**Kick-off: gypsy jazz guitar**

Players in acoustic swing groups need a steel-string guitar that is heard beside two others without an amplifier. We'll build a gypsy jazz guitar with a small oval soundhole, 1,000 a year.

**Given by players and strings**
- Scale 670 mm, neck 43 mm wide at the nut, fingerboard radius 350 mm.
- Six steel strings, 0.28 to 1.17 mm, in standard tuning. Sets come with loop ends or ball ends. Together they pull 600 N.

**Targets**
- At least 19 frets. The hand must pass the body on the treble side as far as fret 16.
- String height at fret 12 between 2.5 and 3.5 mm. The octave there must sound true on every string.
- The owner can correct a neck that bows either way, with the strings on.
- Tuned by hand, and holds its pitch through a set.
- Carries the full string pull for ten years without a piece breaking or coming loose.
- Lives at 35 to 75% relative humidity.
- Goes into our stock case, 1,100 x 460 x 150 mm inside, with everything fitted.
- No more than 2.2 kg.
- Factory cost no more than 350 euros.

**Who makes it**
A guitar factory: woodworkers with routers, and a small metal shop. Two limits are real. Our bending forms curve a board in one direction only. And just two people do hand fitting, so pieces must reach the bench ready to glue.

Please come back with a layout, the load cases, materials and processes, and an honest list of what still needs testing.

**Design reasoning**

## What 600 N does to a light box

The strings pull 600 N for as long as the guitar lives. The top has to be thin to be loud, so the first question is where that pull ends. There are three load cases:

- **Along the body:** 600 N of compression between tail and neck.
- **On the top:** the strings' downward force at the bridge.
- **On the neck:** the pull runs 12 to 16 mm above the neck's mid-depth, so 600 N bows it forward with 7 to 10 N·m.

## Main choices

| Question | Taken | Alternative | Why it loses |
|---|---|---|---|
| Where the strings end | Tailpiece on the end block, loose bridge | Bridge glued to the top | 600 N x 12 mm = 7 N·m would twist a thin top and asks for a heavier one |
| Shape of the top | Bent once, arch routed | Arch sprung over the braces | Needs curvature both ways; our forms give one |
| Top bracing | Four straight cross braces | Crossed braces | The lapped crossing is hand fitting |
| Back and sides | Laminate, rosewood faced | Solid rosewood | Dearer, moves more with humidity, and the horn's 23 mm radius is only nine thicknesses |
| Head | Slotted | Solid, with upright posts | The farthest string falls 18° behind the nut to a roller, but only 11° to a post 5 mm above the face |

## Body and case

The lower bout is 412 mm wide, the waist 264 mm and the body 467.5 mm long. It is 102 mm deep at the tail and 90.6 mm at the neck. The neck meets the body at fret 14. The cutaway's floor lies 62 mm beyond that joint, level with fret 18, but its rounded inner corner leaves the fingerboard's edge at about fret 16.

Sides are 2.5 mm and the back is 3 mm. One more millimetre on both adds about 0.2 kg (0.14 m² of side and 0.145 m² of back at 700 kg/m³). That would leave only 0.1 kg under the mass limit, so I keep them thin.

## A top that is bent and arched

The top is 2.5 mm spruce. It rises 2° from the tail to a bend 150 mm along, then falls 3° to the neck. The bridge stands 15 mm in front of the bend. Across, the arch has a radius of 3,600 mm, about 5.8 mm of crown.

Making the top in two halves lets the arch come out of thin stock. Over one half the curve rises only 1.5 mm from its chord, so 2.5 mm of finished top fits inside a 5 mm board laid at a slant.

Beside the end block the compression is 600 / (60 x 2.5) = 4 MPa.

Two cross braces, 8 x 18 mm, stand 30 mm either side of the bridge. Two short bars under its feet carry the load to them.

## Bridge, tailpiece and the angle between them

The plate of the tailpiece rises at 5°, with a felt pad under its rear end. The strings leave its posts at 7 to 8° and fall at about 4.5° beyond the bridge. They turn 11 to 13° over the bridge and press it down with about 600 x sin 12° = 125 N. Whether the braces hold that for ten years, at their scooped ends too, and how far the top sinks have still to be worked out.

At the fold a window leaves two strips of 9 x 2 mm. The pull passes on average 2.1 mm below their middle, which bends them with 600 x 2.1 = 1,300 N·mm. Their section modulus is 12 mm³, so bending adds about 105 MPa to 17 MPa of tension. That is close to the yield of soft brass, and the fold may take a small set at first stringing, so it can't be released as drawn.

The loose bridge is 19 mm high and can be moved to tune the octave. Its crest slants 3° to the scale, so thicker strings sound longer. Two pointed ends glued to the top mark its place, with 0.5 mm of room at each end.

## Neck, frets and nut

A zero fret sets the open strings' height, so the nut only spaces them and needs no hand filing to height. The board carries 21 more frets, at 670 x (1 − 2^(−n/12)) mm.

On the middle line a string's underside lies 7.1 mm above the neck's face at the zero fret and about 13.3 mm at the bridge. Halfway, at fret 12, that gives 10.2 − 7.1 = 3.1 mm. It is 3.0 mm under the thinnest string and 3.2 mm under the thickest.

A two-way truss rod lies under a 2 mm glued cover. That depth takes its axis below the top, so a 4 mm hexagon key reaches it through the soundhole, a way in the last brace and one in the neck block.

The neck joins by a tapered dovetail, 26 mm wide at the top and narrowing 3° a side. Pressing it down wedges it and draws the heel home, without clamps. An error of 0.1 mm in width shifts its seat by 0.1 / (2 x tan 3°) = 1 mm in height, so it goes without fitting only if the routers' tolerance allows; that isn't shown yet. Its 8° flare stops the strings from pulling the heel out.

## Pieces and processes at 1,000 a year

| Pieces | Material | Process and what it asks |
|---|---|---|
| Top halves | Spruce | Bent hot, then routed; one gentle bend |
| Braces, bars, strips | Spruce; seam strips mahogany | Routed or sawn; straight grain |
| Back, sides | Plywood, rosewood faced | Laminated in forms; one thickness, outline of arcs |
| Neck, blocks, rod cover | Mahogany | Routed or sawn, neck and end block drilled; round inside corners |
| Fingerboard | Rosewood | Routed, slots sawn 0.6 mm for the fret tang |
| Bridge, its pointed ends, head veneer, heel cap, tailpiece insert | Rosewood | Milled or routed; no knife-thin tips |
| Rosette, bindings, side dots | ABS | Cut from sheet, strip or rod; bindings bent to the outline |
| Tailpiece pad | Felt | Cut from sheet |
| Nut | Phenolic laminate | Milled, tumbled |
| Tailpiece | Brass C260 | Punched, folded, tumbled, chromed; holes clear of the fold |
| String posts | Brass C260 | Turned, drilled, nickelled, riveted |
| Strap button | Brass C360 | Turned, chromed |

**Bought:** sealed 18:1 worm tuners, truss rod, fret wire, kerfed linings, strings and screws.

## Order of assembly

1. Glue the sides to both blocks, then fit the linings.
2. Brace the back and glue it on.
3. Join the top, inlay the rosette, glue on bars, strips and braces, and close the box. Add the bindings.
4. Glue veneer and heel cap to the neck, and press its dovetail into the block.
5. Lay in rod and cover, glue on the fingerboard, varnish.
6. Press in the frets; fit side dots, nut and tuners.
7. Rivet the posts to the tailpiece, add insert and pad, and screw it on with the strap button.
8. Place the bridge, glue its end pieces, string up, set the rod and tune.

## Check against the brief

| Target | Verdict |
|---|---|
| Scale 670, nut 43, radius 350 mm | Met |
| String sets | Met: posts take loops, and their 1.6 mm eyes take ball-end strings |
| 19 frets, reach to fret 16 | Met: 21 frets; at fret 16 the cutaway's edge is flush with the fingerboard's, and beyond it the corner closes |
| String height 2.5 to 3.5 mm | Not shown under load: 3.0 to 3.2 mm as drawn, but if the bridge sinks by more than 1 mm it drops below 2.5 mm. Sinking and neck bow must be calculated and the bridge's height set to suit; its feet can be sanded, which only lowers it |
| True octave | To be tested; the bridge can be moved |
| Neck correctable both ways, strings on | Rod is rated two turns each way; effect on the neck to be tested |
| Tuning by hand, holds pitch | Worm locks itself; to be tested |
| 600 N for ten years | Open: the tailpiece's fold must be strengthened and the braces calculated first; then to be tested |
| 35 to 75% humidity | To be tested |
| Heard without an amplifier | To be tested |
| Case 1,100 x 460 x 150 mm | Met: 993 x 412 x 131 mm over strap button, bridge and tuner buttons |
| 2.2 kg | Estimated at 1.9 kg; to be weighed |
| 350 euros | Not costed; laminated back and sides, one-piece rosette and milled nut serve it |
| Pieces ready to glue | Open: the linings must still be notched and sanded to the arches; they need a jig, and the dovetail a proven tolerance |

**Weak spots**

- The tailpiece's fold works close to the yield of soft brass, because the window leaves only two narrow strips. If they give, the plate rises, the bridge loses some of its load and the chrome may crack. Before release the window must become narrower or the brass half-hard, and the sum be redone. Then this needs a test under string load.
- The plastic binding lies under the fold, in the load path, and is much softer than the spruce beside it. Creep there needs a long test under string load; if it gives, hardwood must replace the binding under the fold.

design.py (build123d, millimetres) builds the pieces and their assembly, and ends with product, the parts list, where each made piece names the folder of its shop programs. Its other words: bodies: what moves as one, the first standing still; joins: how the copies of a body hold; joints: a tree, each at 0 in the pose drawn; holds_by: the pair that keeps a setting, or hand, or load; couples: gears, screws, belts and cables; cables: drawn only; order: each copy with the way it comes from, and how far; show: about six seconds of the product at work; stands: false if it is held, hung or bolted down; set: formed after fitting; carries: the load of its use; yearly: how many are made in a year; spec: the ratings, loads, sizes and flows of such a product. Part 1 of 2:

FILE: design.py
"""Oval-hole gypsy jazz guitar. Guitar axes: x toward the treble side, y from the tail to the head, z from the back to the top."""
from functools import cache
from math import acos, atan2, copysign, cos, degrees, pi, radians, sin, sqrt, tan

from build123d import *


BASS, TREBLE = -1, 1
LEAN = 45
FAR = 600  # reach of trimming shapes
LOW = (Align.CENTER, Align.CENTER, Align.MIN)
HIGH = (Align.CENTER, Align.CENTER, Align.MAX)

# Body outline from the flat at the tail, as (straight, radius, turn)
TAIL_FLAT = 60
BOUT = [(0, 360, 11), (0, 130, 42), (0, 140, 74), (54, 65, -55)]
RUNS = {BASS: BOUT + [(32, 82, 94), (0, 180, 14)], TREBLE: BOUT + [(35, 65, 21), (0, 23, 88), (62, 35, -90)]}
TAIL_DEPTH = 102
TOP_T, BACK_T, SIDE_T = 2.5, 3, 2.5
CREASE_Y, CREASE_R, TAIL_SLOPE, NECK_SLOPE = 150, 150, 2, 3  # the top is bent behind the bridge
TOP_R, TOP_STOCK = 3600, 5
BACK_R = 4500  # arch across the back
BINDING_H = 6  # its edge is eased in sanding and drawn square
LINING_T, LINING_H, LINING_WEB, LINING_KERF, LINING_PITCH = 6, 15, 1, 1.6, 6  # stock kerfed strip
END_BLOCK_T, NECK_BLOCK_T = 15, 26
HOLE_Y, HOLE_W, HOLE_L = 295, 54, 70
ROSETTE_GAP, ROSETTE_T = 4.5, 0.8
ROSETTE = [(0, 46), (29, 32), (39.5, -4), (31, -36), (14, -54), (0, -65.5)]  # half the outer edge, about the soundhole
BARB, BARB_W = [(20.5, -49), (12, -56)], 3

# Ladder bracing
TOP_BRACES = [(135, 18), (195, 18), (240, 19), (355, 22)]  # place and height
BACK_BRACES, BACK_BRACE_H, BACK_PITCH = 70, 16, 90  # first place, height and pitch
BRACE_W, CREST_R, SCOOP_L, BRACE_END, BRACE_ROOM = 8, 3, 60, 4, 0.5
BAR_X, BAR_H = 48, 10  # bars under the bridge's feet, fitted between the first two braces
STRIP_W, STRIP_T, STRIP_X = 18, 2.5, 42  # soundhole and seam strips
PLAY, CUT_PLAY = 0.1, 0.3  # glue room at routed and at laser-cut pieces

# Neck: y from the body joint, z from the face under the fingerboard
SCALE, FRETS, JOINT_FRET = 670, 21, 14
NUT_W, NUT_T, ZERO_GAP, TAPER = 43, 5.5, 4, 1
NECK_SET = 1  # pitched back from the top
NECK_T, BACK_EDGE_R = (18, 16.5), 16  # wood at the heel and at the head
HEEL_H, HEEL_R, HEEL_TIP, CAP_T = 74, 48, (42, 8), 2.5
TENON_W, TENON_L, TENON_FLARE, TENON_DROP = 26, 18, 8, 0.5  # dovetail for a cutter of 82 degrees
TENON_TAPER, TENON_ROOM = 3, 0.5  # it narrows toward the heel's tip and wedges on its cheeks, which draws the shoulders home; its end stands free
NOTCH_ROOM, NOTCH_R = 1, 3  # side and top keep clear of it
BOARD_END, BOARD_HOLLOW = -116.5, 9
BOARD_T, BOARD_R, NUT_H = 6, 350, 7.5
NUT_SLOT, NUT_FALL, NUT_ARC = 1.5, 5, 11  # round slots take the strings as they fall from the zero fret, and curve on down toward the rollers
FRET_W, FRET_H, TANG_W, TANG_H = 2.2, 1.1, 0.64, 1.5
KERF_W, KERF_DEPTH = 0.6, 3  # fret slots
DOT_FRETS, DOT_D, DOT_L, DOT_Z = (3, 5, 7, 10, 12, 15), 2, 3, 2.5
ROD_L, ROD_W, ROD_H, ROD_BAR, ROD_D, ROD_BLOCK, BARREL_L, BARREL_D, ROD_KEY = 380, 6, 9, 3, 5, 10, 14, 7, 4  # two-way truss rod 380
ROD_Y, BARREL_ROOM = -18, (8, 10)
COVER_T, COVER_L = 2, 360  # the rod lies under a glued strip, so deep that its axis passes below the top
KEY_WAY = (8, 10)  # width and depth; a long key (ISO 2936, 4 x 144) goes in at the soundhole and through the last brace and the block

# Head: y from the back of the nut, z from the veneer's face
HEAD_TILT, HEAD_T, VENEER_T = 10, 19, 2
HEAD_L, HEAD_W, HEAD_TAPER, HEAD_CROWN, HEAD_CORNER, FLARE, FLARE_R = 138, 68.5, 4, 5, 6, 48, 9
SLOT_W, SLOT_WALL, SLOT_Y = 12.5, 6.75, (21, 96)
RAMPS, RAMP_R = [[(14.5, 14), (12.4, 42)], [(12.2, 36), (15.5, 72)], [(19.5, 13), (19.5, 20)]], 5  # ends of the grooves that clear the strings; D and G wind outward, away from the middle rib
ROLLER_Y, ROLLER_PITCH, ROLLER_D, ROLLER_L, ROLLER_EYE = 29, 33, 6, 23.5, 13  # sealed tuners for a slotted head
TUNER_RATIO, TUNER_BOX, WORM_OFF, WORM_UP = 18, (16, 20.5, 9.5), 7.5, 5
MODULE, WORM_L, WHEEL_T = 0.5, 9, 2
LUGS, LUG_T, BUTTON_W, BUTTON_OUT = [(-2.5, -10), (2.5, 17.5)], 2.5, 21, 35
BUTTON_TURNS = [20, 90, 50, 0, 10, 40]
TUNER_SCREW, TUNER_PILOT, ROLLER_BORE = (2, 8), (1.4, 6), (6.2, 24.5)

# Bridge and strings
BRIDGE_L, BRIDGE_W, CREST_L, CREST_W = 130, 14.5, 66, 2.5
BRIDGE_H, BRIDGE_END_H = 19, 5
ARCH_L, ARCH_H, HOLLOW = 64, 3.5, (56, 6, 8)  # between the feet
SETBACK, BRIDGE_SKEW, BRIDGE_PLAY = 4.5, 0.5, 0.5  # behind the scale's end, and free to slide and turn between the moustache ends
CREST_SKEW = 2.5  # the crest slants further, so that the thicker strings sound longer and stopped notes are in tune
NOTCH, NOTCH_RISE = 0.8, 5  # the notches rise toward the neck: each string sounds from the crest's front edge
MOUSTACHE = [(0, 7.25), (23, 5.5), (37, 2.8), (48, 1.4), (62, 1.1)]
MOUSTACHE_CROWN, MOUSTACHE_TIP_H = 12, 1.5
GAUGES, WRAPS = [1.17, 0.91, 0.71, 0.56, 0.36, 0.28], [3, 3, 5, 6, 5, 6]  # loop-end set 11 to 46, and its turns on the rollers
NUT_PITCH, BRIDGE_PITCH, STRING_PULL, BREAK_ANGLE = 7.4, 10.8, 600, 12

# Tailpiece: y from the end of its fold, z from the underside of its plate
TAIL_W, LOBE_R = 48, 8
TAIL_T, TAIL_RISE, FOLD_R, FLANGE_L, FLANGE_R, PAD_T, PAD_L = 2, 5, 2, 58, 8, 2, 14
POST_Y, POST_STEP = 75, 12  # the rim stays flat round the posts
RIB_X, RIB_Y, RIB_W, RIB_H = 19.5, (17, 68), 2.5, 1.5
INSERT_W, INSERT_Y, INSERT_T, INSERT_BEVEL, WINDOW_Y, WINDOW_DROP = 30, (11, 70), 2.5, 0.8, 10.5, 8
POST_HEAD = (6, 1)  # diameter and height
POST_NECK, POST_STEM, RIVET_HEAD, POST_EYE = (4, 3.2), 2.5, (4, 0.8), 1.6
TAIL_SCREWS, TAIL_SCREW, TAIL_PILOT, SINK_D = [(-14, 22), (14, 22), (-14, 42), (14, 42)], (3, 16), 2.1, 6.2
STRAP_DROP, STRAP_D, STRAP_L, STRAP_SCREW, STRAP_PILOT = 46, 14, 9, (3.5, 25), 2.5


@cache
def rim(side, inset=0):
    """One side's outline, from the end block to the neck block, drawn in by inset."""
    with BuildLine() as line:
        at, way = Vector(side * TAIL_FLAT / 2, inset), Vector(side, 0)
        for straight, radius, turn in RUNS[side]:
            if straight:
                at = Line(at, at + way * straight) @ 1
            arc = JernArc(at, way, radius - copysign(1, turn) * inset, side * turn)
            at, way = arc @ 1, arc % 1
    return line.wire()


def slope(angle):
    return tan(radians(angle))


def on_top(y, depth=0):
    """A place on the top's outer face, or so deep under it."""
    angle = TAIL_SLOPE if y < CREASE_Y else -NECK_SLOPE
    return Location((0, y, APEX + (y - CREASE_Y) * slope(angle)), (angle, 0, 0)) * Pos(0, 0, -depth)


def top_r(y, depth=0):
    """Radius of the top's arch at y."""
    return TOP_R - APEX + on_top(y, depth).position.Z


def across(x):
    """Carries a place on the top's middle line round the arch, so far to the side."""
    return Location((0, 0, APEX - TOP_R), (0, degrees(x / TOP_R), 0)) * Pos(0, 0, TOP_R - APEX)


def fret_y(n):
    return SCALE * (2 ** (-n / 12) - 2 ** (-JOINT_FRET / 12))


def neck_half(y):
    return NUT_W / 2 + (NUT_Y - y) * slope(TAPER)


def head_half(y):
    return HEAD_W / 2 - (y - FLARE_END) * slope(HEAD_TAPER)


def board_z(x):
    return BOARD_T - BOARD_R + sqrt(BOARD_R**2 - x**2)


def spot(place, *point):
    return (place * Pos(*point)).position


BODY_L = (rim(BASS) @ 1).Y
APEX = TAIL_DEPTH + CREASE_Y * slope(TAIL_SLOPE)
PITCH = NECK_SLOPE + NECK_SET
NUT_Y = fret_y(0) + ZERO_GAP
FLARE_END = (HEAD_W - NUT_W) / 2 / slope(FLARE) - NUT_T
BACK_YS = [BACK_BRACES + k * BACK_PITCH for k in range(4)]
SEAM_L, TAIL_SEAM_L = BACK_PITCH - BRACE_W - 1, BACK_BRACES - BRACE_W / 2 - SIDE_T - END_BLOCK_T - 1
MORTISE_L = TENON_L + TENON_ROOM
MORTISE_W = TENON_W + 2 * MORTISE_L * slope(TENON_FLARE)
SHOULDER = neck_half(0) - 1  # the binding ends just under the heel
CHANNEL = [(ROD_W + PLAY, ROD_H + COVER_T, ROD_Y + ROD_L + 2.1), (BARREL_ROOM[0], BARREL_ROOM[1] + COVER_T, ROD_Y + BARREL_L + 3)]  # width, depth, end
CHANNEL_R = 2.5
STRINGS = [k - 2.5 for k in range(6)]
POSTS = [(s * BRIDGE_PITCH, POST_Y + (2.5 - abs(s)) * POST_STEP) for s in STRINGS]
FLANK = Vector(POSTS[-1][0] + LOBE_R - TAIL_W / 2, POST_Y).normalized()
FLANK_END = (POSTS[-1][0] + LOBE_R * FLANK.Y, POST_Y - LOBE_R * FLANK.X)
NUT_ARCS = [Vector(x, -NUT_T / 2, board_z(x) + FRET_H - ZERO_GAP * slope(NUT_FALL)) - Vector(0, 0, NUT_ARC).rotate(Axis.X, -NUT_FALL) for x in [s * NUT_PITCH for s in STRINGS]]
ON_BODY = Location((0, BODY_L, on_top(BODY_L).position.Z))
NECK = ON_BODY * Rot(-PITCH, 0, 0)
HEEL = Rot(PITCH, 0, 0)  # the body's axes, seen from the neck
HEAD = Location((0, NUT_Y + NUT_T, 0), (-HEAD_TILT, 0, 0))
NUT = Pos(0, NUT_Y + NUT_T / 2, 0)
ROD = NECK * Location((0, ROD_Y, -ROD_H - COVER_T), (0, 0, 90))
ROD_AXIS = (ROD_H - ROD_BAR) / 2
KEY_Z = spot(ROD, 0, 0, ROD_AXIS).Z
SOUNDHOLE = on_top(HOLE_Y)
BRIDGE_Y = spot(NECK, 0, fret_y(0) - SCALE - SETBACK, 0).Y
BRIDGE = on_top(BRIDGE_Y) * Rot(0, 0, BRIDGE_SKEW)
FOLD = Location((0, FOLD_R, TAIL_DEPTH))  # the flange lies on the tail, and the fold begins at the body's edge
PLATE = FOLD * Rot(TAIL_RISE, 0, 0) * Pos(0, 0, FOLD_R)
TUNERS = [HEAD * Location((side * head_half(y), y, -(HEAD_T + VENEER_T) / 2), (0, 0, side * HEAD_TAPER)) * Location(Plane((0, 0, 0), (0, 0, -1), (-side, 0, 0)))
          for side in (BASS, TREBLE) for y in [ROLLER_Y + k * ROLLER_PITCH * cos(radians(HEAD_TAPER)) for k in range(3)][::-side]]
TUNER_SIDES = [BASS] * 3 + [TREBLE] * 3
LUG_PLACES = [place * Location((x, -side * y, 0), (180, 0, 0)) for place, side in zip(TUNERS, TUNER_SIDES) for x, y in LUGS]
TAIL_HOLES = [(x, TAIL_DEPTH - drop, TAIL_SCREW[0], TAIL_PILOT) for x, drop in TAIL_SCREWS] + [(0, TAIL_DEPTH - STRAP_DROP, STRAP_SCREW[0], STRAP_PILOT)]
DOTS = [Location((-neck_half(y), y, DOT_Z), (0, 0, -TAPER)) * Rot(0, 90, 0) for y in [(fret_y(n - 1) + fret_y(n)) / 2 for n in DOT_FRETS]]


# ---- Body

def corner(inset):
    """Where the shoulder meets the cutaway's last leg."""
    end = rim(TREBLE, inset) @ 1
    return Vector(end.X - (BODY_L - inset - end.Y) * slope(TAPER), BODY_L - inset)


@cache
def plan(inset):
    with BuildSketch() as sketch:
        with BuildLine():
            add([rim(BASS, inset), rim(TREBLE, inset)])
            Line(rim(BASS, inset) @ 0, rim(TREBLE, inset) @ 0)
            Polyline(rim(BASS, inset) @ 1, corner(inset), rim(TREBLE, inset) @ 1)
        make_face()
    return sketch.sketch


def top_line(depth):
    """The top's section along its middle, as (y, z), so deep under the outer face."""
    middle = radians(TAIL_SLOPE - NECK_SLOPE) / 2
    crease = Vector(CREASE_Y, APEX) + Vector(sin(middle), -cos(middle)) * depth / cos(radians(TAIL_SLOPE + NECK_SLOPE) / 2)
    tail, neck = (on_top(y, depth).position for y in (-20, FAR))
    with BuildLine() as line:
        FilletPolyline((tail.Y, tail.Z), crease, (neck.Y, neck.Z), radius=CREASE_R - depth)
    return line.wire()


@cache
def under_top(depth):
    """All that lies deeper than this under the top's outer face."""
    with BuildPart() as part:
        with BuildSketch(across(-FAR / 2) * Plane.YZ.location):
            with BuildLine():
                add(line := top_line(depth))
                Polyline(line @ 1, (FAR, -20), (-20, -20), line @ 0)
            make_face()
        revolve(axis=Axis((0, 0, APEX - TOP_R), (0, 1, 0)), revolution_arc=degrees(FAR / TOP_R))
    return part.part


@cache
def over_back(depth):
    """All that lies further in than this from the back's outer face."""
    with BuildPart() as part:
        with BuildSketch(Plane.XZ):
            with Locations((0, BACK_R)):
                Circle(BACK_R - depth)
            Rectangle(FAR, FAR, mode=Mode.INTERSECT)
        extrude(amount=FAR, both=True)
    return part.part


def side_run(side):
    """How far a side runs on along the neck block."""
    end = rim(side) @ 1
    return (corner(SIDE_T).X - end.X if side == BASS else BODY_L - end.Y) - PLAY / 2


def wall(side, outer, inner, first=0, last=0):
    """An upright strip along the outline, run on straight by first at the tail and by last at the neck."""
    with BuildPart() as part:
        with BuildSketch():
            with BuildLine():
                a, b = rim(side, outer), rim(side, inner)
                add([a, b])
                for end, run in ((0, -first), (1, last)):
                    step = (a % end) * run
                    Polyline(a @ end, *([a @ end + step, b @ end + step] if run else []), b @ end)
            make_face()
        extrude(amount=2 * TAIL_DEPTH, dir=(0, 0, 1))
    return part.part


def crossing(side, inset, y):
    """Point and heading of the outline where it passes y."""
    line = rim(side, inset)
    point = line.intersect(Edge.make_line((0, y), (side * FAR, y))).vertices()[0].center()
    return point, line.tangent_at(point)


def cheek(side):
    """A cheek of the dovetail is the YZ plane of this place."""
    return Location((side * TENON_W / 2, 0, 0), (0, side * TENON_TAPER, 0)) * Rot(0, 0, side * TENON_FLARE)


def dovetail(length):
    with BuildPart() as part:
        Box(2 * TENON_W, length, 2 * TAIL_DEPTH, align=(Align.CENTER, Align.MAX, Align.CENTER))
        for side in (BASS, TREBLE):
            split(bisect_by=Plane(cheek(side) * Rot(0, -side * 90, 0)))
    return part.part


def make_top(side):
    with BuildPart() as top:
        with BuildSketch():
            add(plan(SIDE_T))
            with Locations((0, BODY_L)):  # notch for the dovetail
                RectangleRounded(MORTISE_W + 2 * NOTCH_ROOM, 2 * (MORTISE_L + NOTCH_ROOM), NOTCH_R, mode=Mode.SUBTRACT)
            split(bisect_by=Plane.YZ, keep=Keep.TOP if side == TREBLE else Keep.BOTTOM)
        extrude(amount=2 * TAIL_DEPTH, dir=(0, 0, 1))
        add(under_top(0), mode=Mode.INTERSECT)
        add(under_top(TOP_T), mode=Mode.SUBTRACT)
        with BuildSketch(SOUNDHOLE):
            Ellipse(HOLE_W / 2, HOLE_L / 2)
        extrude(amount=2 * TOP_T, both=True, mode=Mode.SUBTRACT)
        with BuildPart(mode=Mode.SUBTRACT):  # recess for the rosette
            extrude(SOUNDHOLE * rosette_outline(CUT_PLAY), TOP_T, both=True)
            add(under_top(ROSETTE_T), mode=Mode.SUBTRACT)
    return top.part


@cache
def rosette_outline(play=0):
    """The inlay, or with play its recess."""
    with BuildSketch() as sketch:
        with BuildLine():
            edge = Spline([Vector(p) + Vector(p).normalized() * play for p in ROSETTE], tangents=[(1, 0), (-1, -1)])
            Line(edge @ 1, edge @ 0)
        make_face()
        add(SlotArc(Edge.make_line(*BARB), BARB_W + 2 * play, mode=Mode.PRIVATE))
        mirror(about=Plane.YZ)
        Ellipse(HOLE_W / 2 + ROSETTE_GAP - play, HOLE_L / 2 + ROSETTE_GAP - play, mode=Mode.SUBTRACT)
    return sketch.sketch


def make_rosette():
    with BuildPart() as rosette:
        extrude(rosette_outline(), TOP_T, both=True)
        with Locations(Location((0, 0, -top_r(HOLE_Y)), (90, 0, 0))):
            Cylinder(top_r(HOLE_Y), FAR, mode=Mode.INTERSECT)
            Cylinder(top_r(HOLE_Y) - ROSETTE_T, FAR, mode=Mode.SUBTRACT)
    return rosette.part


def make_back():
    with BuildPart() as back:
        extrude(plan(SIDE_T), TAIL_DEPTH, dir=(0, 0, 1), both=True)
        add(over_back(0), mode=Mode.INTERSECT)
        add(over_back(BACK_T), mode=Mode.SUBTRACT)
    return back.part


def make_side(side):
    with BuildPart() as part:
        add(wall(side, 0, SIDE_T, TAIL_FLAT / 2, side_run(side)))
        add(under_top(0), mode=Mode.INTERSECT)
        add(over_back(BINDING_H), mode=Mode.INTERSECT)
        with BuildPart(mode=Mode.SUBTRACT):  # rebate for the binding
            add(under_top(-BINDING_H))
            add(under_top(BINDING_H), mode=Mode.SUBTRACT)
            if side == BASS:  # both shoulders of the heel bear on the side over their whole height
                with Locations(ON_BODY):
                    Box(2 * SHOULDER, 4 * SIDE_T, FAR, mode=Mode.SUBTRACT)
        with BuildSketch(ON_BODY * Location((0, 0, NOTCH_ROOM), (-90, 0, 0))):  # notch for the dovetail
            Trapezoid(TENON_W + 2 * NOTCH_ROOM, HEEL_H + 2 * NOTCH_ROOM, 90 - TENON_TAPER, align=(Align.CENTER, Align.MIN))
        extrude(amount=2 * SIDE_T, both=True, mode=Mode.SUBTRACT)
        for x, z, d, _ in TAIL_HOLES:
            with Locations(Location((x, 0, z), (90, 0, 0))):
                Cylinder(d / 2 + 0.25, 4 * SIDE_T, mode=Mode.SUBTRACT)
    return part.part


def make_top_binding(side):
    last = side_run(side) if side == TREBLE else -(rim(side) @ 1).X - SHOULDER - PLAY
    with BuildPart() as binding:
        add(wall(side, 0, SIDE_T, TAIL_FLAT / 2, last))
        add(under_top(0), mode=Mode.INTERSECT)
        add(under_top(BINDING_H), mode=Mode.SUBTRACT)
    return binding.part


def make_back_binding(side):
    with BuildPart() as binding:
        add(wall(side, 0, SIDE_T, TAIL_FLAT / 2, side_run(side)))
        add(over_back(0), mode=Mode.INTERSECT)
        add(over_back(BINDING_H), mode=Mode.SUBTRACT)
    return binding.part


def make_lining(plate, side):
    """Kerfed strip as it lies on the side: cut to length, notched for the ends of the braces, and sanded true to the plate's arch."""
    layer, t, braces = (under_top, TOP_T, [on_top(y) for y, _ in TOP_BRACES]) if plate == "top" else (over_back, BACK_T, [Pos(0, y, 0) for y in BACK_YS])
    web = rim(side, SIDE_T + LINING_WEB)
    count = round(web.length / LINING_PITCH)
    with BuildPart() as lining:
        add(wall(side, SIDE_T, SIDE_T + LINING_T))
        with BuildSketch():
            with Locations(*[Plane(web @ (k / count), web % (k / count) * side, (0, 0, 1)) for k in range(1, count)]):
                Rectangle(LINING_KERF, LINING_T, align=(Align.CENTER, Align.MIN))
        extrude(amount=2 * TAIL_DEPTH, mode=Mode.SUBTRACT)
        add(layer(t), mode=Mode.INTERSECT)
        add(layer(t + LINING_H), mode=Mode.SUBTRACT)
        with BuildPart(mode=Mode.SUBTRACT):
            with Locations(*braces):
                Box(FAR - 100, BRACE_W + 2 * PLAY, TAIL_DEPTH)
            add(layer(t + BRACE_END + PLAY), mode=Mode.SUBTRACT)
    return lining.part


def make_end_block():
    with BuildPart() as block:
        with Locations((0, SIDE_T + END_BLOCK_T / 2, 0)):
            Box(TAIL_FLAT - 2 * CUT_PLAY, END_BLOCK_T, 2 * TAIL_DEPTH, align=LOW)
        add(under_top(TOP_T), mode=Mode.INTERSECT)
        add(over_back(BACK_T), mode=Mode.INTERSECT)
        for x, z, _, pilot in TAIL_HOLES:
            with Locations(Location((x, 0, z), (90, 0, 0))):
                Cylinder(pilot / 2, 3 * END_BLOCK_T, mode=Mode.SUBTRACT)
    return block.part


BLOCK_X, BLOCK_Y = (rim(BASS) @ 1).X + CUT_PLAY, (BODY_L - SIDE_T - NECK_BLOCK_T, BODY_L - SIDE_T)
BLOCK = [(BLOCK_X, BLOCK_Y[1]), (BLOCK_X, BLOCK_Y[0]), (corner(SIDE_T).X + NECK_BLOCK_T * slope(TAPER), BLOCK_Y[0]), (corner(SIDE_T).X, BLOCK_Y[1])]


def make_neck_block():
    with BuildPart() as block:
        with BuildSketch():
            Polygon(*BLOCK, align=None)
        extrude(amount=TAIL_DEPTH)
        add(under_top(TOP_T), mode=Mode.INTERSECT)
        add(over_back(BACK_T), mode=Mode.INTERSECT)
        add(ON_BODY * dovetail(MORTISE_L), mode=Mode.SUBTRACT)
        with BuildSketch(Plane.XZ.offset(-BODY_L)):  # way for the rod's key
            with Locations((0, KEY_Z + KEY_WAY[1] / 2)):
                SlotCenterToCenter(KEY_WAY[1], KEY_WAY[0], rotation=90)
        extrude(amount=2 * NECK_BLOCK_T, mode=Mode.SUBTRACT)
    return block.part

def brace_profile(half, height, arch):
    """A brace from the side: glue face arched up from the x axis, ends scooped down to a seat for the lining's notch."""
    seat, tip = (Vector(x, arch - sqrt(arch**2 - x**2)) for x in (half - BRACE_W, half + BRACE_W))
    with BuildSketch() as sketch:
        with BuildLine():
            scoop = TangentArc(seat + (0, BRACE_END), (half - SCOOP_L, height), tangent=(-1, 0))
            Polyline(scoop @ 0, tip + (0, BRACE_END), tip)
            mirror(about=Plane.YZ)
            Line(scoop @ 1, (SCOOP_L - half, height))
            ThreePointArc((-tip.X, tip.Y), (0, 0), tip)
        make_face()
    return sketch.sketch


def make_brace(y, height, arch, key=False):
    end, way = crossing(TREBLE, SIDE_T + BRACE_ROOM, y)
    with BuildPart() as brace:
        Box(FAR, BRACE_W, height, align=LOW)
        fillet(brace.edges().filter_by(Axis.X).group_by(Axis.Z)[-1], CREST_R)
        extrude(Plane.XZ * brace_profile(end.X, height, arch), BRACE_W, both=True, mode=Mode.INTERSECT)
        for side in (BASS, TREBLE):  # ends mitred to the sides
            split(bisect_by=Plane((side * end.X, 0, 0), z_dir=(-side * way.Y, way.X, 0)))
        if key:  # way for the rod's key
            with BuildSketch(Plane.XZ):
                SlotOverall(2 * KEY_WAY[1], KEY_WAY[0], rotation=90)
            extrude(amount=BRACE_W, both=True, mode=Mode.SUBTRACT)
    return brace.part


def make_top_brace(n):
    y, height = TOP_BRACES[n - 1]
    return make_brace(y, height, top_r(y, TOP_T), key=n == 4)


def make_back_brace(n):
    return make_brace(BACK_YS[n - 1], BACK_BRACE_H, BACK_R - BACK_T)


def between_braces(n):
    """Middle and length of the room between top brace n and the next."""
    a, b = TOP_BRACES[n - 1][0], TOP_BRACES[n][0]
    return (a + b) / 2, b - a - BRACE_W - 1


def make_bridge_bar():
    with BuildPart() as bar:
        with BuildSketch(Plane.YZ):
            with BuildLine():
                add(lines := [top_line(TOP_T), top_line(TOP_T + BAR_H)])
                for end in (0, 1):
                    Line(lines[0] @ end, lines[1] @ end)
            make_face()
        extrude(amount=BRACE_W / 2, both=True)
        for (y, _), end in zip(TOP_BRACES, (1, -1)):
            split(bisect_by=Plane(on_top(y) * Location((0, end * (BRACE_W + PLAY) / 2, 0), (-end * 90, 0, 0))))
    return bar.part


def make_strip(length):
    with BuildPart() as strip:
        Box(STRIP_W, length, STRIP_T, align=LOW)
    return strip.part


# ---- Neck

def head_outline():
    tip = head_half(HEAD_L - HEAD_CROWN)
    with BuildSketch() as sketch:
        with BuildLine():
            crown = ThreePointArc((tip, HEAD_L - HEAD_CROWN), (0, HEAD_L), (-tip, HEAD_L - HEAD_CROWN))
            Polyline(crown @ 1, (-head_half(-FAR), -FAR), (head_half(-FAR), -FAR), crown @ 0)
        make_face()
        fillet(sketch.vertices().group_by(Axis.Y)[-1], HEAD_CORNER)
    return sketch.sketch


def slot_line(side):
    return [(side * (head_half(y) - SLOT_WALL - SLOT_W / 2), y) for y in SLOT_Y]


def head_slots():
    with BuildSketch() as slots:
        SlotArc(Edge.make_line(*slot_line(TREBLE)), SLOT_W)
        mirror(about=Plane.YZ)
    return slots.sketch


def ramp_outlines():
    with BuildSketch() as outlines:
        for ends in RAMPS:
            SlotArc(Edge.make_line(*ends), 2 * RAMP_R)
        mirror(about=Plane.YZ)
    return outlines.sketch


def ramp(a, b):
    """A round hollow from a to b, which clears the strings on their way into a slot."""
    run = Vector(b) - Vector(a)
    with BuildPart() as part:
        with BuildSketch():
            SlotArc(Edge.make_line((0, 0), (run.length, 0)), 2 * RAMP_R)
            split(bisect_by=Plane.XZ)
        revolve(axis=Axis.X)
    return Plane(a, run, (0, 0, 1)) * part.part


@cache
def neck_plan():
    """The taper, which flares out at the nut to well beyond the head."""
    wide, end = HEAD_W, NUT_Y + 2 * HEAD_L
    with BuildSketch() as sketch:
        Polygon((0, -60), (neck_half(-60), -60), (NUT_W / 2, NUT_Y), (wide, NUT_Y + (wide - NUT_W / 2) / slope(FLARE)), (wide, end), (0, end), align=None)
        mirror(about=Plane.YZ)
        for y, radius in ((NUT_Y, FLARE_R), (NUT_Y + (wide - NUT_W / 2) / slope(FLARE), 2 * BACK_EDGE_R)):
            fillet([v for v in sketch.vertices() if abs(v.Y - y) < 0.01], radius)
    return sketch.sketch


@cache
def carved_neck():
    heel_y = spot(HEEL, 0, HEEL_TIP[1], -HEEL_H).Y
    nape = spot(HEAD, 0, (NECK_T[1] - HEAD_T * cos(radians(HEAD_TILT))) / sin(radians(HEAD_TILT)), -HEAD_T)
    tip = spot(HEAD, 0, HEAD_L + 20, -HEAD_T)
    with BuildPart() as neck:
        with BuildSketch(Plane.YZ) as profile:
            Polygon((-50, 20), (-50, -2 * HEEL_H), (heel_y, -2 * HEEL_H), (heel_y, -NECK_T[0]), (nape.Y, nape.Z), (tip.Y, tip.Z), (tip.Y, 20), align=None)
            fillet([v for v in profile.vertices() if abs(v.Y + NECK_T[0]) < 0.01 or abs(v.Y - nape.Z) < 0.01], HEEL_R)
        extrude(amount=2 * HEAD_W, both=True)
        extrude(neck_plan(), FAR, both=True, mode=Mode.INTERSECT)
        fillet([e for e in neck.edges() if abs(e.center().X) > 1 and heel_y - 1 < e.center().Y < tip.Y - 1 and e.bounding_box().max.Z < 0], BACK_EDGE_R)
        split(bisect_by=Plane.XY, keep=Keep.BOTTOM)
        # heel and dovetail
        split(bisect_by=Plane(HEEL * Rot(-90, 0, 0)))
        with BuildSketch(Plane(HEEL * Rot(90, 0, 0))):
            for side in (BASS, TREBLE):
                Polygon((side * neck_half(0), 0), (side * HEEL_TIP[0] / 2, -HEEL_H), (side * HEAD_W, -HEEL_H), align=None)
        extrude(amount=-2 * HEEL_R, mode=Mode.SUBTRACT)
        add(HEEL * dovetail(TENON_L))
        split(bisect_by=Plane.XY, keep=Keep.BOTTOM)
        with Locations((0, -FAR / 2, -TENON_DROP)):
            Box(FAR, FAR, FAR, align=LOW, mode=Mode.SUBTRACT)
        with Locations(HEEL * Pos(0, 0, -HEEL_H)):
            Box(FAR, FAR / 2, FAR, align=HIGH, mode=Mode.SUBTRACT)
        # head
        extrude(HEAD * head_outline(), FAR / 2, both=True, mode=Mode.INTERSECT)
        with Locations(HEAD * Pos(0, FAR / 2, -VENEER_T)):
            Box(FAR, FAR, FAR, align=LOW, mode=Mode.SUBTRACT)
    return neck.part


def make_neck():
    with BuildPart() as neck:
        add(carved_neck())
        extrude(HEAD * head_slots(), 2 * HEAD_T, both=True, mode=Mode.SUBTRACT)
        for ends in RAMPS:
            add([HEAD * ramp(*[(side * x, y) for x, y in ends]) for side in (BASS, TREBLE)], mode=Mode.SUBTRACT)
        with Locations(*TUNERS):
            Cylinder(ROLLER_BORE[0] / 2, 2 * ROLLER_BORE[1], mode=Mode.SUBTRACT)
        with Locations(*LUG_PLACES):
            Cylinder(TUNER_PILOT[0] / 2, 2 * TUNER_PILOT[1], mode=Mode.SUBTRACT)
        # truss rod channel, wider along the key barrel
        for width, depth, end in CHANNEL:
            with BuildSketch():
                with Locations((0, end - FAR / 2)):
                    RectangleRounded(width, FAR, CHANNEL_R)
            extrude(amount=-depth, mode=Mode.SUBTRACT)
    return neck.part


def make_head_veneer():
    with BuildPart() as veneer:
        with BuildSketch():
            add(head_outline())
            with Locations((0, FLARE_END)):
                Polygon((0, -HEAD_W / 2 / slope(FLARE)), (FAR, (FAR - HEAD_W / 2) / slope(FLARE)), (-FAR, (FAR - HEAD_W / 2) / slope(FLARE)), align=None, mode=Mode.INTERSECT)
            split(bisect_by=Plane.XZ, keep=Keep.BOTTOM)
            add([head_slots(), ramp_outlines()], mode=Mode.SUBTRACT)
        extrude(amount=VENEER_T, dir=(0, 0, -1))
    return veneer.part


def make_heel_cap():
    tip = (HEEL.inverse() * carved_neck()).faces().sort_by(Axis.Z)[0]
    with BuildPart() as cap:
        extrude(Pos(0, 0, HEEL_H) * tip, CAP_T, dir=(0, 0, -1))
        split(bisect_by=Plane.XZ, keep=Keep.BOTTOM)
    return cap.part


def board_outline():
    half = neck_half(BOARD_END)
    with BuildSketch() as sketch:
        with BuildLine():
            end = ThreePointArc((-half, BOARD_END), (0, BOARD_END + BOARD_HOLLOW), (half, BOARD_END))
            Polyline(end @ 1, (NUT_W / 2, NUT_Y), (-NUT_W / 2, NUT_Y), end @ 0)
        make_face()
    return sketch.sketch


def make_fingerboard():
    with BuildPart() as board:
        with BuildSketch(Plane.YZ):  # beyond the joint it thickens to lie on the top
            Polygon((0, 0), (FAR, 0), (FAR, 2 * BOARD_T), (-FAR, 2 * BOARD_T), (-FAR, -FAR * slope(NECK_SET)), align=None)
        extrude(amount=NUT_W, both=True)
        extrude(board_outline(), 3 * BOARD_T, both=True, mode=Mode.INTERSECT)
        with Locations(Location((0, 0, BOARD_T - BOARD_R), (90, 0, 0))):
            Cylinder(BOARD_R, 2 * FAR, mode=Mode.INTERSECT)
        with Locations(*[(0, fret_y(n), BOARD_T) for n in range(FRETS + 1)]):
            Box(2 * NUT_W, KERF_W, 2 * KERF_DEPTH, mode=Mode.SUBTRACT)
        with Locations(*DOTS):
            Cylinder(DOT_D / 2 + 0.025, 2 * DOT_L, mode=Mode.SUBTRACT)
    return board.part


def make_fret(n):
    with BuildPart() as fret:
        with BuildSketch(Plane.YZ):
            with BuildLine():
                crown = ThreePointArc((-FRET_W / 2, 0), (0, FRET_H), (FRET_W / 2, 0))
                Polyline(crown @ 1, (TANG_W / 2, 0), (TANG_W / 2, -TANG_H), (-TANG_W / 2, -TANG_H), (-TANG_W / 2, 0), crown @ 0)
            make_face()
        revolve(axis=Axis((0, 0, -BOARD_R), (0, 1, 0)), revolution_arc=10)
        mirror(about=Plane.YZ)
        with BuildSketch(Plane.XZ):  # ends cut flush and bevelled
            half = neck_half(fret_y(n))
            edge = board_z(half) - BOARD_T
            Polygon((half, -9), (half, edge), (half - 3, edge + 5), (3 - half, edge + 5), (-half, edge), (-half, -9), align=None)
        extrude(amount=FRET_W, both=True, mode=Mode.INTERSECT)
    return fret.part


def make_nut():
    with BuildPart() as nut:
        Box(NUT_W, NUT_T, 2 * NUT_H, align=LOW)
        with Locations(Location((0, 0, NUT_H - BOARD_R), (90, 0, 0))):
            Cylinder(BOARD_R, 2 * NUT_T, mode=Mode.INTERSECT)
        for centre in NUT_ARCS:
            with BuildSketch(Pos(centre) * Rot(90, 0, 0)):
                with Locations((0, NUT_ARC + NUT_T / 2)):
                    SlotOverall(NUT_T, NUT_SLOT, rotation=90)
            revolve(axis=Axis(centre, (-1, 0, 0)), revolution_arc=45, mode=Mode.SUBTRACT)
    return nut.part


def make_channel_cover():
    with BuildPart() as cover:
        Box(ROD_W, COVER_L, COVER_T, align=LOW)
    return cover.part


def make_side_dot():
    with BuildPart() as dot:
        Cylinder(DOT_D / 2, DOT_L, align=LOW)
    return dot.part


def make_rod_bar():
    start = BARREL_L + 0.3
    with BuildPart() as bar:
        with Locations((start, 0, ROD_H - ROD_BAR)):
            Box(ROD_L - start, ROD_W, ROD_BAR, align=(Align.MIN, Align.CENTER, Align.MIN))
        with Locations((start + ROD_BLOCK / 2, 0, 0), (ROD_L - ROD_BLOCK / 2, 0, 0)):
            Box(ROD_BLOCK, ROD_W, ROD_H, align=LOW)  # end blocks; their right and left threads are left plain
        with Locations(Location((ROD_L / 2, 0, ROD_AXIS), (0, 90, 0))):
            Cylinder(ROD_D / 2 + 0.03, ROD_L - 4, mode=Mode.SUBTRACT)
    return bar.part


def make_rod_screw():
    with BuildPart() as rod:
        with BuildSketch(Plane.YZ):
            Circle(BARREL_D / 2)
        extrude(amount=BARREL_L)
        chamfer(rod.edges().filter_by(GeomType.CIRCLE), 0.4)
        with BuildSketch(Plane.YZ):
            RegularPolygon(ROD_KEY / 2, 6, major_radius=False)
        extrude(amount=BARREL_L - 6, mode=Mode.SUBTRACT)
        with Locations(Location((BARREL_L - 1, 0, 0), (0, 90, 0))):
            Cylinder(ROD_D / 2, ROD_L - BARREL_L - 2, align=LOW)
    return rod.part


# ---- Tuners: the roller runs along z into the head, the button points along x to the rear

WHEEL_R = MODULE * TUNER_RATIO / 2
WORM_R = WORM_OFF - WHEEL_R


def worm(side):
    return Location((0, -side * WORM_OFF, -WORM_UP), (0, 90, 0))


def make_tuner_housing(side):
    with BuildPart() as housing:
        with BuildSketch():
            with Locations((0, -side * WORM_OFF / 2)):
                RectangleRounded(*TUNER_BOX[:2], 4)
        extrude(amount=-TUNER_BOX[2])
        fillet(housing.faces().sort_by(Axis.Z)[0].edges(), 2.5)
        with Locations(worm(side)):
            Cylinder(3.6, 13, align=LOW)
        with BuildSketch():
            for x, y in LUGS:
                SlotArc(Edge.make_line((x, 0), (x, -side * y)), 6)
        extrude(amount=-LUG_T)
        with Locations(*[Location((x, -side * y, -LUG_T), (180, 0, 0)) for x, y in LUGS]):
            CounterSinkHole(TUNER_SCREW[0] / 2 + 0.15, TUNER_SCREW[0], LUG_T, 90)
        Cylinder(ROLLER_D / 2 + 0.05, 2 * (WORM_UP + 3), mode=Mode.SUBTRACT)
        with Locations((0, 0, -WORM_UP)):
            Cylinder(WHEEL_R + MODULE + 0.2, WHEEL_T + 0.2, mode=Mode.SUBTRACT)
        with Locations(worm(side)):
            Cylinder(WORM_R + MODULE + 0.15, WORM_L + 0.2, mode=Mode.SUBTRACT)
        with Locations(worm(side) * Pos(0, 0, -6.6)):
            Cylinder(2.05, BUTTON_OUT, align=LOW, mode=Mode.SUBTRACT)
    return housing.part


def make_tuner_roller():
    with BuildPart() as roller:
        Cylinder(ROLLER_D / 2, ROLLER_L, align=LOW)
        chamfer(roller.faces().sort_by(Axis.Z)[-1].edges(), 0.5)
        Cylinder(ROLLER_D / 2, WORM_UP + 2.9, align=HIGH)
        with BuildSketch(Plane.XY.offset(-WORM_UP)):  # worm wheel
            Circle(WHEEL_R - 1.2 * MODULE)
            with PolarLocations(WHEEL_R, TUNER_RATIO):
                Polygon(*[(MODULE * u, MODULE * v) for u, v in ((-1.4, -0.8), (0, -0.72), (1, -0.28), (1, 0.28), (0, 0.72), (-1.4, 0.8))], align=None)
        extrude(amount=WHEEL_T / 2, both=True)
        with Locations(Location((0, 0, ROLLER_EYE), (0, 90, 0))):
            Cylinder(0.9, 2 * ROLLER_D, mode=Mode.SUBTRACT)
    return roller.part


def make_tuner_button():
    with BuildPart() as button:
        with BuildSketch(Plane.YZ):
            with Locations((0, BUTTON_OUT - 7)):
                Ellipse(BUTTON_W / 2, 7)
        extrude(amount=3.2, both=True)
        fillet(button.edges().filter_by(GeomType.ELLIPSE), 2)
        with Locations((0, 0, 13.2)):
            Cylinder(3, 11, align=LOW)
        with Locations((0, 0, -6.5)):
            Cylinder(2, BUTTON_OUT - 10, align=LOW)
        Cylinder(WORM_R - 1.2 * MODULE, WORM_L)
        lead = pi * MODULE
        with BuildSketch(Plane.XZ):  # the worm, right-handed
            with Locations((WORM_R, -1.75 * lead)):
                Polygon(*[(MODULE * u, MODULE * v) for u, v in ((-1.4, -1.14), (1, -0.27), (1, 0.27), (-1.4, 1.14))], align=None)
        sweep(path=Edge.make_helix(lead, 3.5 * lead, WORM_R, (0, 0, -1.75 * lead)), is_frenet=True)
    return button.part


def make_wood_screw(d, length):
    with BuildPart() as screw:
        with BuildSketch(Plane.XZ):
            Polygon((0, 0), (0, -length), (0.1, -length), (d / 2, 1.2 * d - length), (d / 2, -d / 2), (d, 0), align=None)
        revolve(axis=Axis.Z)
        for turn in (0, 90):
            Box(d, d / 5, d / 2, rotation=(0, 0, turn), mode=Mode.SUBTRACT)
    return screw.part


# ---- Bridge

BRIDGE_NOTCHES = [(x, x * slope(CREST_SKEW), BRIDGE_H - NOTCH + board_z(x) - BOARD_T) for x, _ in POSTS]


def make_bridge(hollow=True):
    shoulder, r = BRIDGE_H + board_z(CREST_L / 2) - BOARD_T, top_r(BRIDGE_Y)
    toe, instep = (Vector(x, sqrt(r**2 - x**2) - r) for x in (BRIDGE_L / 2, ARCH_L / 2))
    with BuildPart() as bridge:
        for z in (-1, BRIDGE_END_H - 1.5):
            with BuildSketch(Plane.XY.offset(z)):
                Rectangle(BRIDGE_L + 2, BRIDGE_W)
        with BuildSketch(Plane.XY.offset(BRIDGE_H + 0.1)):
            Rectangle(BRIDGE_L + 2, CREST_W, rotation=CREST_SKEW)
        loft(ruled=True)
        with BuildSketch(Plane.XZ):
            with BuildLine():
                fall = TangentArc(toe + (0, BRIDGE_END_H), (CREST_L / 2, shoulder), tangent=(-1, 0))
                Line(fall @ 0, toe)
                RadiusArc(instep, toe, r)  # the feet fit the top's arch
                mirror(about=Plane.YZ)
                ThreePointArc(fall @ 1, (0, BRIDGE_H), (-CREST_L / 2, shoulder))
                ThreePointArc(instep, (0, ARCH_H), (-instep.X, instep.Y))
            make_face()
        extrude(amount=BRIDGE_W, both=True, mode=Mode.INTERSECT)
        if hollow:
            with BuildSketch():
                SlotOverall(*HOLLOW[:2])
            extrude(amount=HOLLOW[2], mode=Mode.SUBTRACT)
        with BuildSketch(*[Location(root, (90, 0, 0)) for root in BRIDGE_NOTCHES]):  # string notches of 60 degrees
            Polygon((0, 0), (4 * slope(30), 4), (-4 * slope(30), 4), align=None)
        extrude(amount=BRIDGE_W, dir=(0, 1, slope(NOTCH_RISE)), both=True, mode=Mode.SUBTRACT)
    return bridge.part


MOUSTACHE_X = (BRIDGE_L + MOUSTACHE[-1][0]) / 2 + BRIDGE_PLAY
MOUSTACHE_FALL = Location((0, 0, BRIDGE_END_H), (0, Vector(MOUSTACHE[-1][0], BRIDGE_END_H - MOUSTACHE_TIP_H).get_angle(Vector(1, 0)), 0))


def make_moustache():
    with BuildPart() as moustache:
        with BuildSketch():
            with BuildLine():
                edge = Spline(MOUSTACHE, tangents=[(1, 0), (1, 0)])
                Polyline(edge @ 1, ((edge @ 1).X, 0), (0, 0), edge @ 0)
            make_face()
            mirror(about=Plane.XZ)
        extrude(amount=2 * BRIDGE_END_H, dir=(0, 0, 1))
        with Locations(MOUSTACHE_FALL * Location((0, 0, -MOUSTACHE_CROWN), (0, 90, 0))):
            Cylinder(MOUSTACHE_CROWN, FAR, mode=Mode.INTERSECT)
    return moustache.part


# ---- Tailpiece

def fold_line(radius):
    """Up the tail and round the fold's axis to the plate, as (y, z)."""
    with BuildLine() as line:
        Line((-radius, -FLANGE_L), (-radius, 0))
        bend = JernArc((-radius, 0), (0, 1), radius, TAIL_RISE - 90)
        Line(bend @ 1, bend @ 1 + (bend % 1) * PLAY)
    return line.wire()


def flange():
    with BuildPart() as part:
        with BuildSketch(Plane.YZ):
            with BuildLine():
                add(lines := [fold_line(FOLD_R), fold_line(FOLD_R + TAIL_T)])
                for end in (0, 1):
                    Line(lines[0] @ end, lines[1] @ end)
            make_face()
        extrude(amount=TAIL_W / 2, both=True)
        fillet(part.faces().sort_by(Axis.Z)[0].edges().filter_by(Axis.Y), FLANGE_R)
        with Locations(*[Location((x, -FOLD_R - TAIL_T, -drop), (90, 0, 0)) for x, drop in TAIL_SCREWS]):
            CounterSinkHole(TAIL_SCREW[0] / 2 + 0.2, SINK_D / 2, TAIL_T, 90)
        with Locations(Location((0, -FOLD_R - TAIL_T, -STRAP_DROP), (90, 0, 0))):
            Hole(STRAP_SCREW[0] / 2 + 0.25, TAIL_T)
    return part.part


def tail_face():
    """The plate from the fold to the scalloped edge."""
    with BuildSketch() as sketch:
        Polygon((-TAIL_W / 2, 0), (TAIL_W / 2, 0), FLANK_END, *[(x, y + LOBE_R - 1) for x, y in POSTS[::-1]], (-FLANK_END[0], FLANK_END[1]), align=None)
        with Locations(*POSTS):
            Circle(LOBE_R)
    return sketch.sketch


def emboss(z):
    """The ribs, as they stand on the height z."""
    with BuildPart() as forms:
        with BuildSketch(Plane.XY.offset(z)):
            with Locations(*[(side * RIB_X, sum(RIB_Y) / 2) for side in (BASS, TREBLE)]):
                SlotCenterToCenter(RIB_Y[1] - RIB_Y[0], RIB_W + 2 * RIB_H, rotation=90)
        extrude(amount=RIB_H, taper=45)
    return forms.part

def make_tailpiece():
    face = FOLD.inverse() * PLATE
    with BuildPart() as plate:
        extrude(tail_face(), TAIL_T, dir=(0, 0, 1))
        add(emboss(TAIL_T))
        add(emboss(0), mode=Mode.SUBTRACT)
        with Locations(*POSTS):
            Cylinder(POST_STEM / 2 + 0.05, 4 * TAIL_T, mode=Mode.SUBTRACT)
    with BuildPart() as tailpiece:
        add(flange())
        add(face * plate.part)
        with Locations(face * Pos(0, WINDOW_Y, 0)):  # window over the fold
            Box(INSERT_W, 2 * WINDOW_Y, 4 * TAIL_T, align=(Align.CENTER, Align.MAX, Align.CENTER), mode=Mode.SUBTRACT)
        Box(INSERT_W, WINDOW_Y, 2 * WINDOW_DROP, mode=Mode.SUBTRACT)
    return tailpiece.part


def make_pad():
    with BuildPart() as pad:
        Box(TAIL_W - 1, PAD_L, PAD_T, align=HIGH)
    return pad.part


def make_insert():
    with BuildPart() as insert:
        Box(INSERT_W, INSERT_Y[1] - INSERT_Y[0], INSERT_T, align=LOW)
        chamfer(insert.faces().sort_by(Axis.Z)[-1].edges(), INSERT_BEVEL)
    return insert.part


def make_post(riveted=True):
    """It stands on the plate at z = 0. A string's loop drops over its head; a ball-end string is threaded through its eye."""
    tail = RIVET_HEAD[1] * (RIVET_HEAD[0] / POST_STEM) ** 2
    with BuildPart() as post:
        Cylinder(POST_NECK[0] / 2, POST_NECK[1], align=LOW)
        with Locations((0, 0, POST_NECK[1])):
            Cylinder(POST_HEAD[0] / 2, POST_HEAD[1], align=LOW)
        Cylinder(POST_STEM / 2, TAIL_T + (0 if riveted else tail), align=HIGH)
        if riveted:
            with Locations((0, 0, -TAIL_T)):
                Cylinder(RIVET_HEAD[0] / 2, RIVET_HEAD[1], align=HIGH)
        with Locations(Location((0, 0, POST_NECK[1] / 2), (90, 0, 0))):
            Cylinder(POST_EYE / 2, POST_HEAD[0], mode=Mode.SUBTRACT)
    return post.part


STRAP_PROFILE = [(5, 0), (5, 1), (3.5, 2.5), (3.5, 4.5), (STRAP_D / 2, 6.5), (STRAP_D / 2, STRAP_L - 1), (STRAP_D / 2 - 1, STRAP_L)]


def make_strap_button():
    with BuildPart() as button:
        with BuildSketch(Plane.XZ):
            Polygon((0, 0), *STRAP_PROFILE, (0, STRAP_L), align=None)
        revolve(axis=Axis.Z)
        with Locations((0, 0, STRAP_L)):
            CounterSinkHole(STRAP_SCREW[0] / 2 + 0.25, STRAP_SCREW[0], STRAP_L, 90)
    return button.part


# ---- Assembly

POSE = Pos(0, 0, 87.3) * Rot(0, LEAN, 0) * Rot(90, 0, 0)
ON_NECK, ON_HEAD, ON_PLATE = POSE * NECK, POSE * NECK * HEAD, POSE * PLATE


def under(y, x=0):
    return POSE * across(x) * on_top(y, TOP_T) * Rot(0, 180, 0)


def on_back(y):
    return POSE * Pos(0, y, BACK_T)


def on_tail(x, z, out=0):
    return POSE * Location((x, -TAIL_T - out, z), (90, 0, 0))


def beside_bridge(side):
    return POSE * across(side * MOUSTACHE_X) * Pos(-side * MOUSTACHE_X, 0, 0) * BRIDGE * Rot(0, 0, 90 - side * 90) * Pos(BRIDGE_L / 2 + BRIDGE_PLAY, 0, 0)


def fret(n):
    return ON_NECK * Pos(0, fret_y(n), BOARD_T) * make_fret(n)


if __name__ == "__main__":
    roller, button, dot, post = make_tuner_roller(), make_tuner_button(), make_side_dot(), make_post()
    buttons = [ON_NECK * place * worm(side) * Rot(0, 0, turn) for place, side, turn in zip(TUNERS, TUNER_SIDES, BUTTON_TURNS)]
    rollers = [ON_NECK * place * Rot(0, 0, ((90 - turn) * side + 90) / TUNER_RATIO) for place, side, turn in zip(TUNERS, TUNER_SIDES, BUTTON_TURNS)]
    assembly = Compound(children=[
        POSE * make_neck_block(),  # Neck block-1
        POSE * make_end_block(),  # End block-1
        POSE * make_side(BASS),  # Bass side-1
        POSE * make_side(TREBLE),  # Treble side-1
        POSE * make_lining("top", BASS),  # Top bass lining-1
        POSE * make_lining("top", TREBLE),  # Top treble lining-1
        POSE * make_lining("back", BASS),  # Back bass lining-1
        POSE * make_lining("back", TREBLE),  # Back treble lining-1
        POSE * make_back(),  # Back-1
        on_back(BACK_YS[0]) * make_back_brace(1),  # Back brace 1-1
        on_back(BACK_YS[1]) * make_back_brace(2),  # Back brace 2-1
        on_back(BACK_YS[2]) * make_back_brace(3),  # Back brace 3-1
        on_back(BACK_YS[3]) * make_back_brace(4),  # Back brace 4-1
        *[on_back(y + BACK_PITCH / 2) * make_strip(SEAM_L) for y in BACK_YS],  # Seam strip
        on_back(BACK_BRACES - (TAIL_SEAM_L + BRACE_W + 1) / 2) * make_strip(TAIL_SEAM_L),  # Tail seam strip-1
        POSE * make_top(BASS),  # Top bass half-1
        POSE * make_top(TREBLE),  # Top treble half-1
        POSE * SOUNDHOLE * make_rosette(),  # Rosette-1
        under(TOP_BRACES[0][0]) * make_top_brace(1),  # Top brace 1-1
        under(TOP_BRACES[1][0]) * make_top_brace(2),  # Top brace 2-1
        under(TOP_BRACES[2][0]) * make_top_brace(3),  # Top brace 3-1
        under(TOP_BRACES[3][0]) * make_top_brace(4),  # Top brace 4-1
        *[POSE * across(x) * make_bridge_bar() for x in (-BAR_X, BAR_X)],  # Bridge bar
        *[under(between_braces(3)[0], x) * make_strip(between_braces(3)[1]) for x in (-STRIP_X, STRIP_X)],  # Soundhole strip
        POSE * make_top_binding(BASS),  # Top bass binding-1
        POSE * make_top_binding(TREBLE),  # Top treble binding-1
        POSE * make_back_binding(BASS),  # Back bass binding-1
        POSE * make_back_binding(TREBLE),  # Back treble binding-1
        ON_NECK * make_neck(),  # Neck-1
        ON_HEAD * make_head_veneer(),  # Head veneer-1
        POSE * ON_BODY * Pos(0, 0, -HEEL_H) * make_heel_cap(),  # Heel cap-1
        POSE * ROD * make_rod_bar(),  # Truss rod bar-1
        POSE * ROD * Pos(0, 0, ROD_AXIS) * make_rod_screw(),  # Truss rod screw-1
        ON_NECK * Pos(0, COVER_L / 2, -COVER_T) * make_channel_cover(),  # Channel cover-1
        ON_NECK * make_fingerboard(),  # Fingerboard-1
        ON_NECK * NUT * make_nut(),  # Nut-1
        *[ON_NECK * place * dot for place in DOTS],  # Side dot
        fret(0),  # Zero fret-1
        fret(1),  # Fret 1-1
        fret(2),  # Fret 2-1
        fret(3),  # Fret 3-1
        fret(4),  # Fret 4-1
        fret(5),  # Fret 5-1
        fret(6),  # Fret 6-1
        fret(7),  # Fret 7-1
        fret(8),  # Fret 8-1
        fret(9),  # Fret 9-1
        fret(10),  # Fret 10-1
        fret(11),  # Fret 11-1
        fret(12),  # Fret 12-1
        fret(13),  # Fret 13-1
        fret(14),  # Fret 14-1
        fret(15),  # Fret 15-1
        fret(16),  # Fret 16-1
        fret(17),  # Fret 17-1
        fret(18),  # Fret 18-1
        fret(19),  # Fret 19-1
        fret(20),  # Fret 20-1
        fret(21),  # Fret 21-1
        *[ON_NECK * place * make_tuner_housing(BASS) for place in TUNERS[:3]],  # Bass tuner housing
        *[place * roller for place in rollers[:3]],  # Bass tuner roller
        *[place * button for place in buttons[:3]],  # Bass tuner button
        *[ON_NECK * place * make_tuner_housing(TREBLE) for place in TUNERS[3:]],  # Treble tuner housing
        *[place * roller for place in rollers[3:]],  # Treble tuner roller
        *[place * button for place in buttons[3:]],  # Treble tuner button
        *[ON_NECK * place * Pos(0, 0, LUG_T) * make_wood_screw(*TUNER_SCREW) for place in LUG_PLACES],  # Tuner screw
        POSE * BRIDGE * make_bridge(),  # Bridge-1
        *[beside_bridge(side) * make_moustache() for side in (BASS, TREBLE)],  # Moustache
        POSE * FOLD * make_tailpiece(),  # Tailpiece-1
        ON_PLATE * Pos(0, PAD_L / 2, 0) * make_pad(),  # Felt pad-1
        ON_PLATE * Pos(0, sum(INSERT_Y) / 2, TAIL_T) * make_insert(),  # Tailpiece insert-1
        *[ON_PLATE * Pos(x, y, TAIL_T) * post for x, y in POSTS],  # String post
        *[on_tail(x, z, TAIL_SCREW[0] - SINK_D / 2) * make_wood_screw(*TAIL_SCREW) for x, z, _, _ in TAIL_HOLES[:-1]],  # Tailpiece screw
        on_tail(0, TAIL_DEPTH - STRAP_DROP) * make_strap_button(),  # Strap button-1
        on_tail(0, TAIL_DEPTH - STRAP_DROP, STRAP_L) * make_wood_screw(*STRAP_SCREW),  # Strap screw-1
    ])


def at(place, *point):
    return [round(v, 3) for v in spot(place, *point)]


def way(place, *direction):
    return [round(v, 5) for v in spot(place, *direction) - place.position]


def copies(name, count):
    return [f"{name}-{k + 1}" for k in range(count)]


def made(material, finish, *names):
    return {name: {"folder": name.lower().replace(" ", "_"), "material": material, "finish": finish} for name in names}


def put(names, place, direction, travel):
    return {"put": [names] if isinstance(names, str) else names, "from": way(place, *direction), "travel": travel}


def cable(d, finish, *points):
    """A taut run through the points."""
    return [{"d": d, "finish": finish, "through": [["guitar", [round(v, 2) for v in p], list((b - a).normalized())] for p in (a, b)]} for a, b in zip(points, points[1:])]
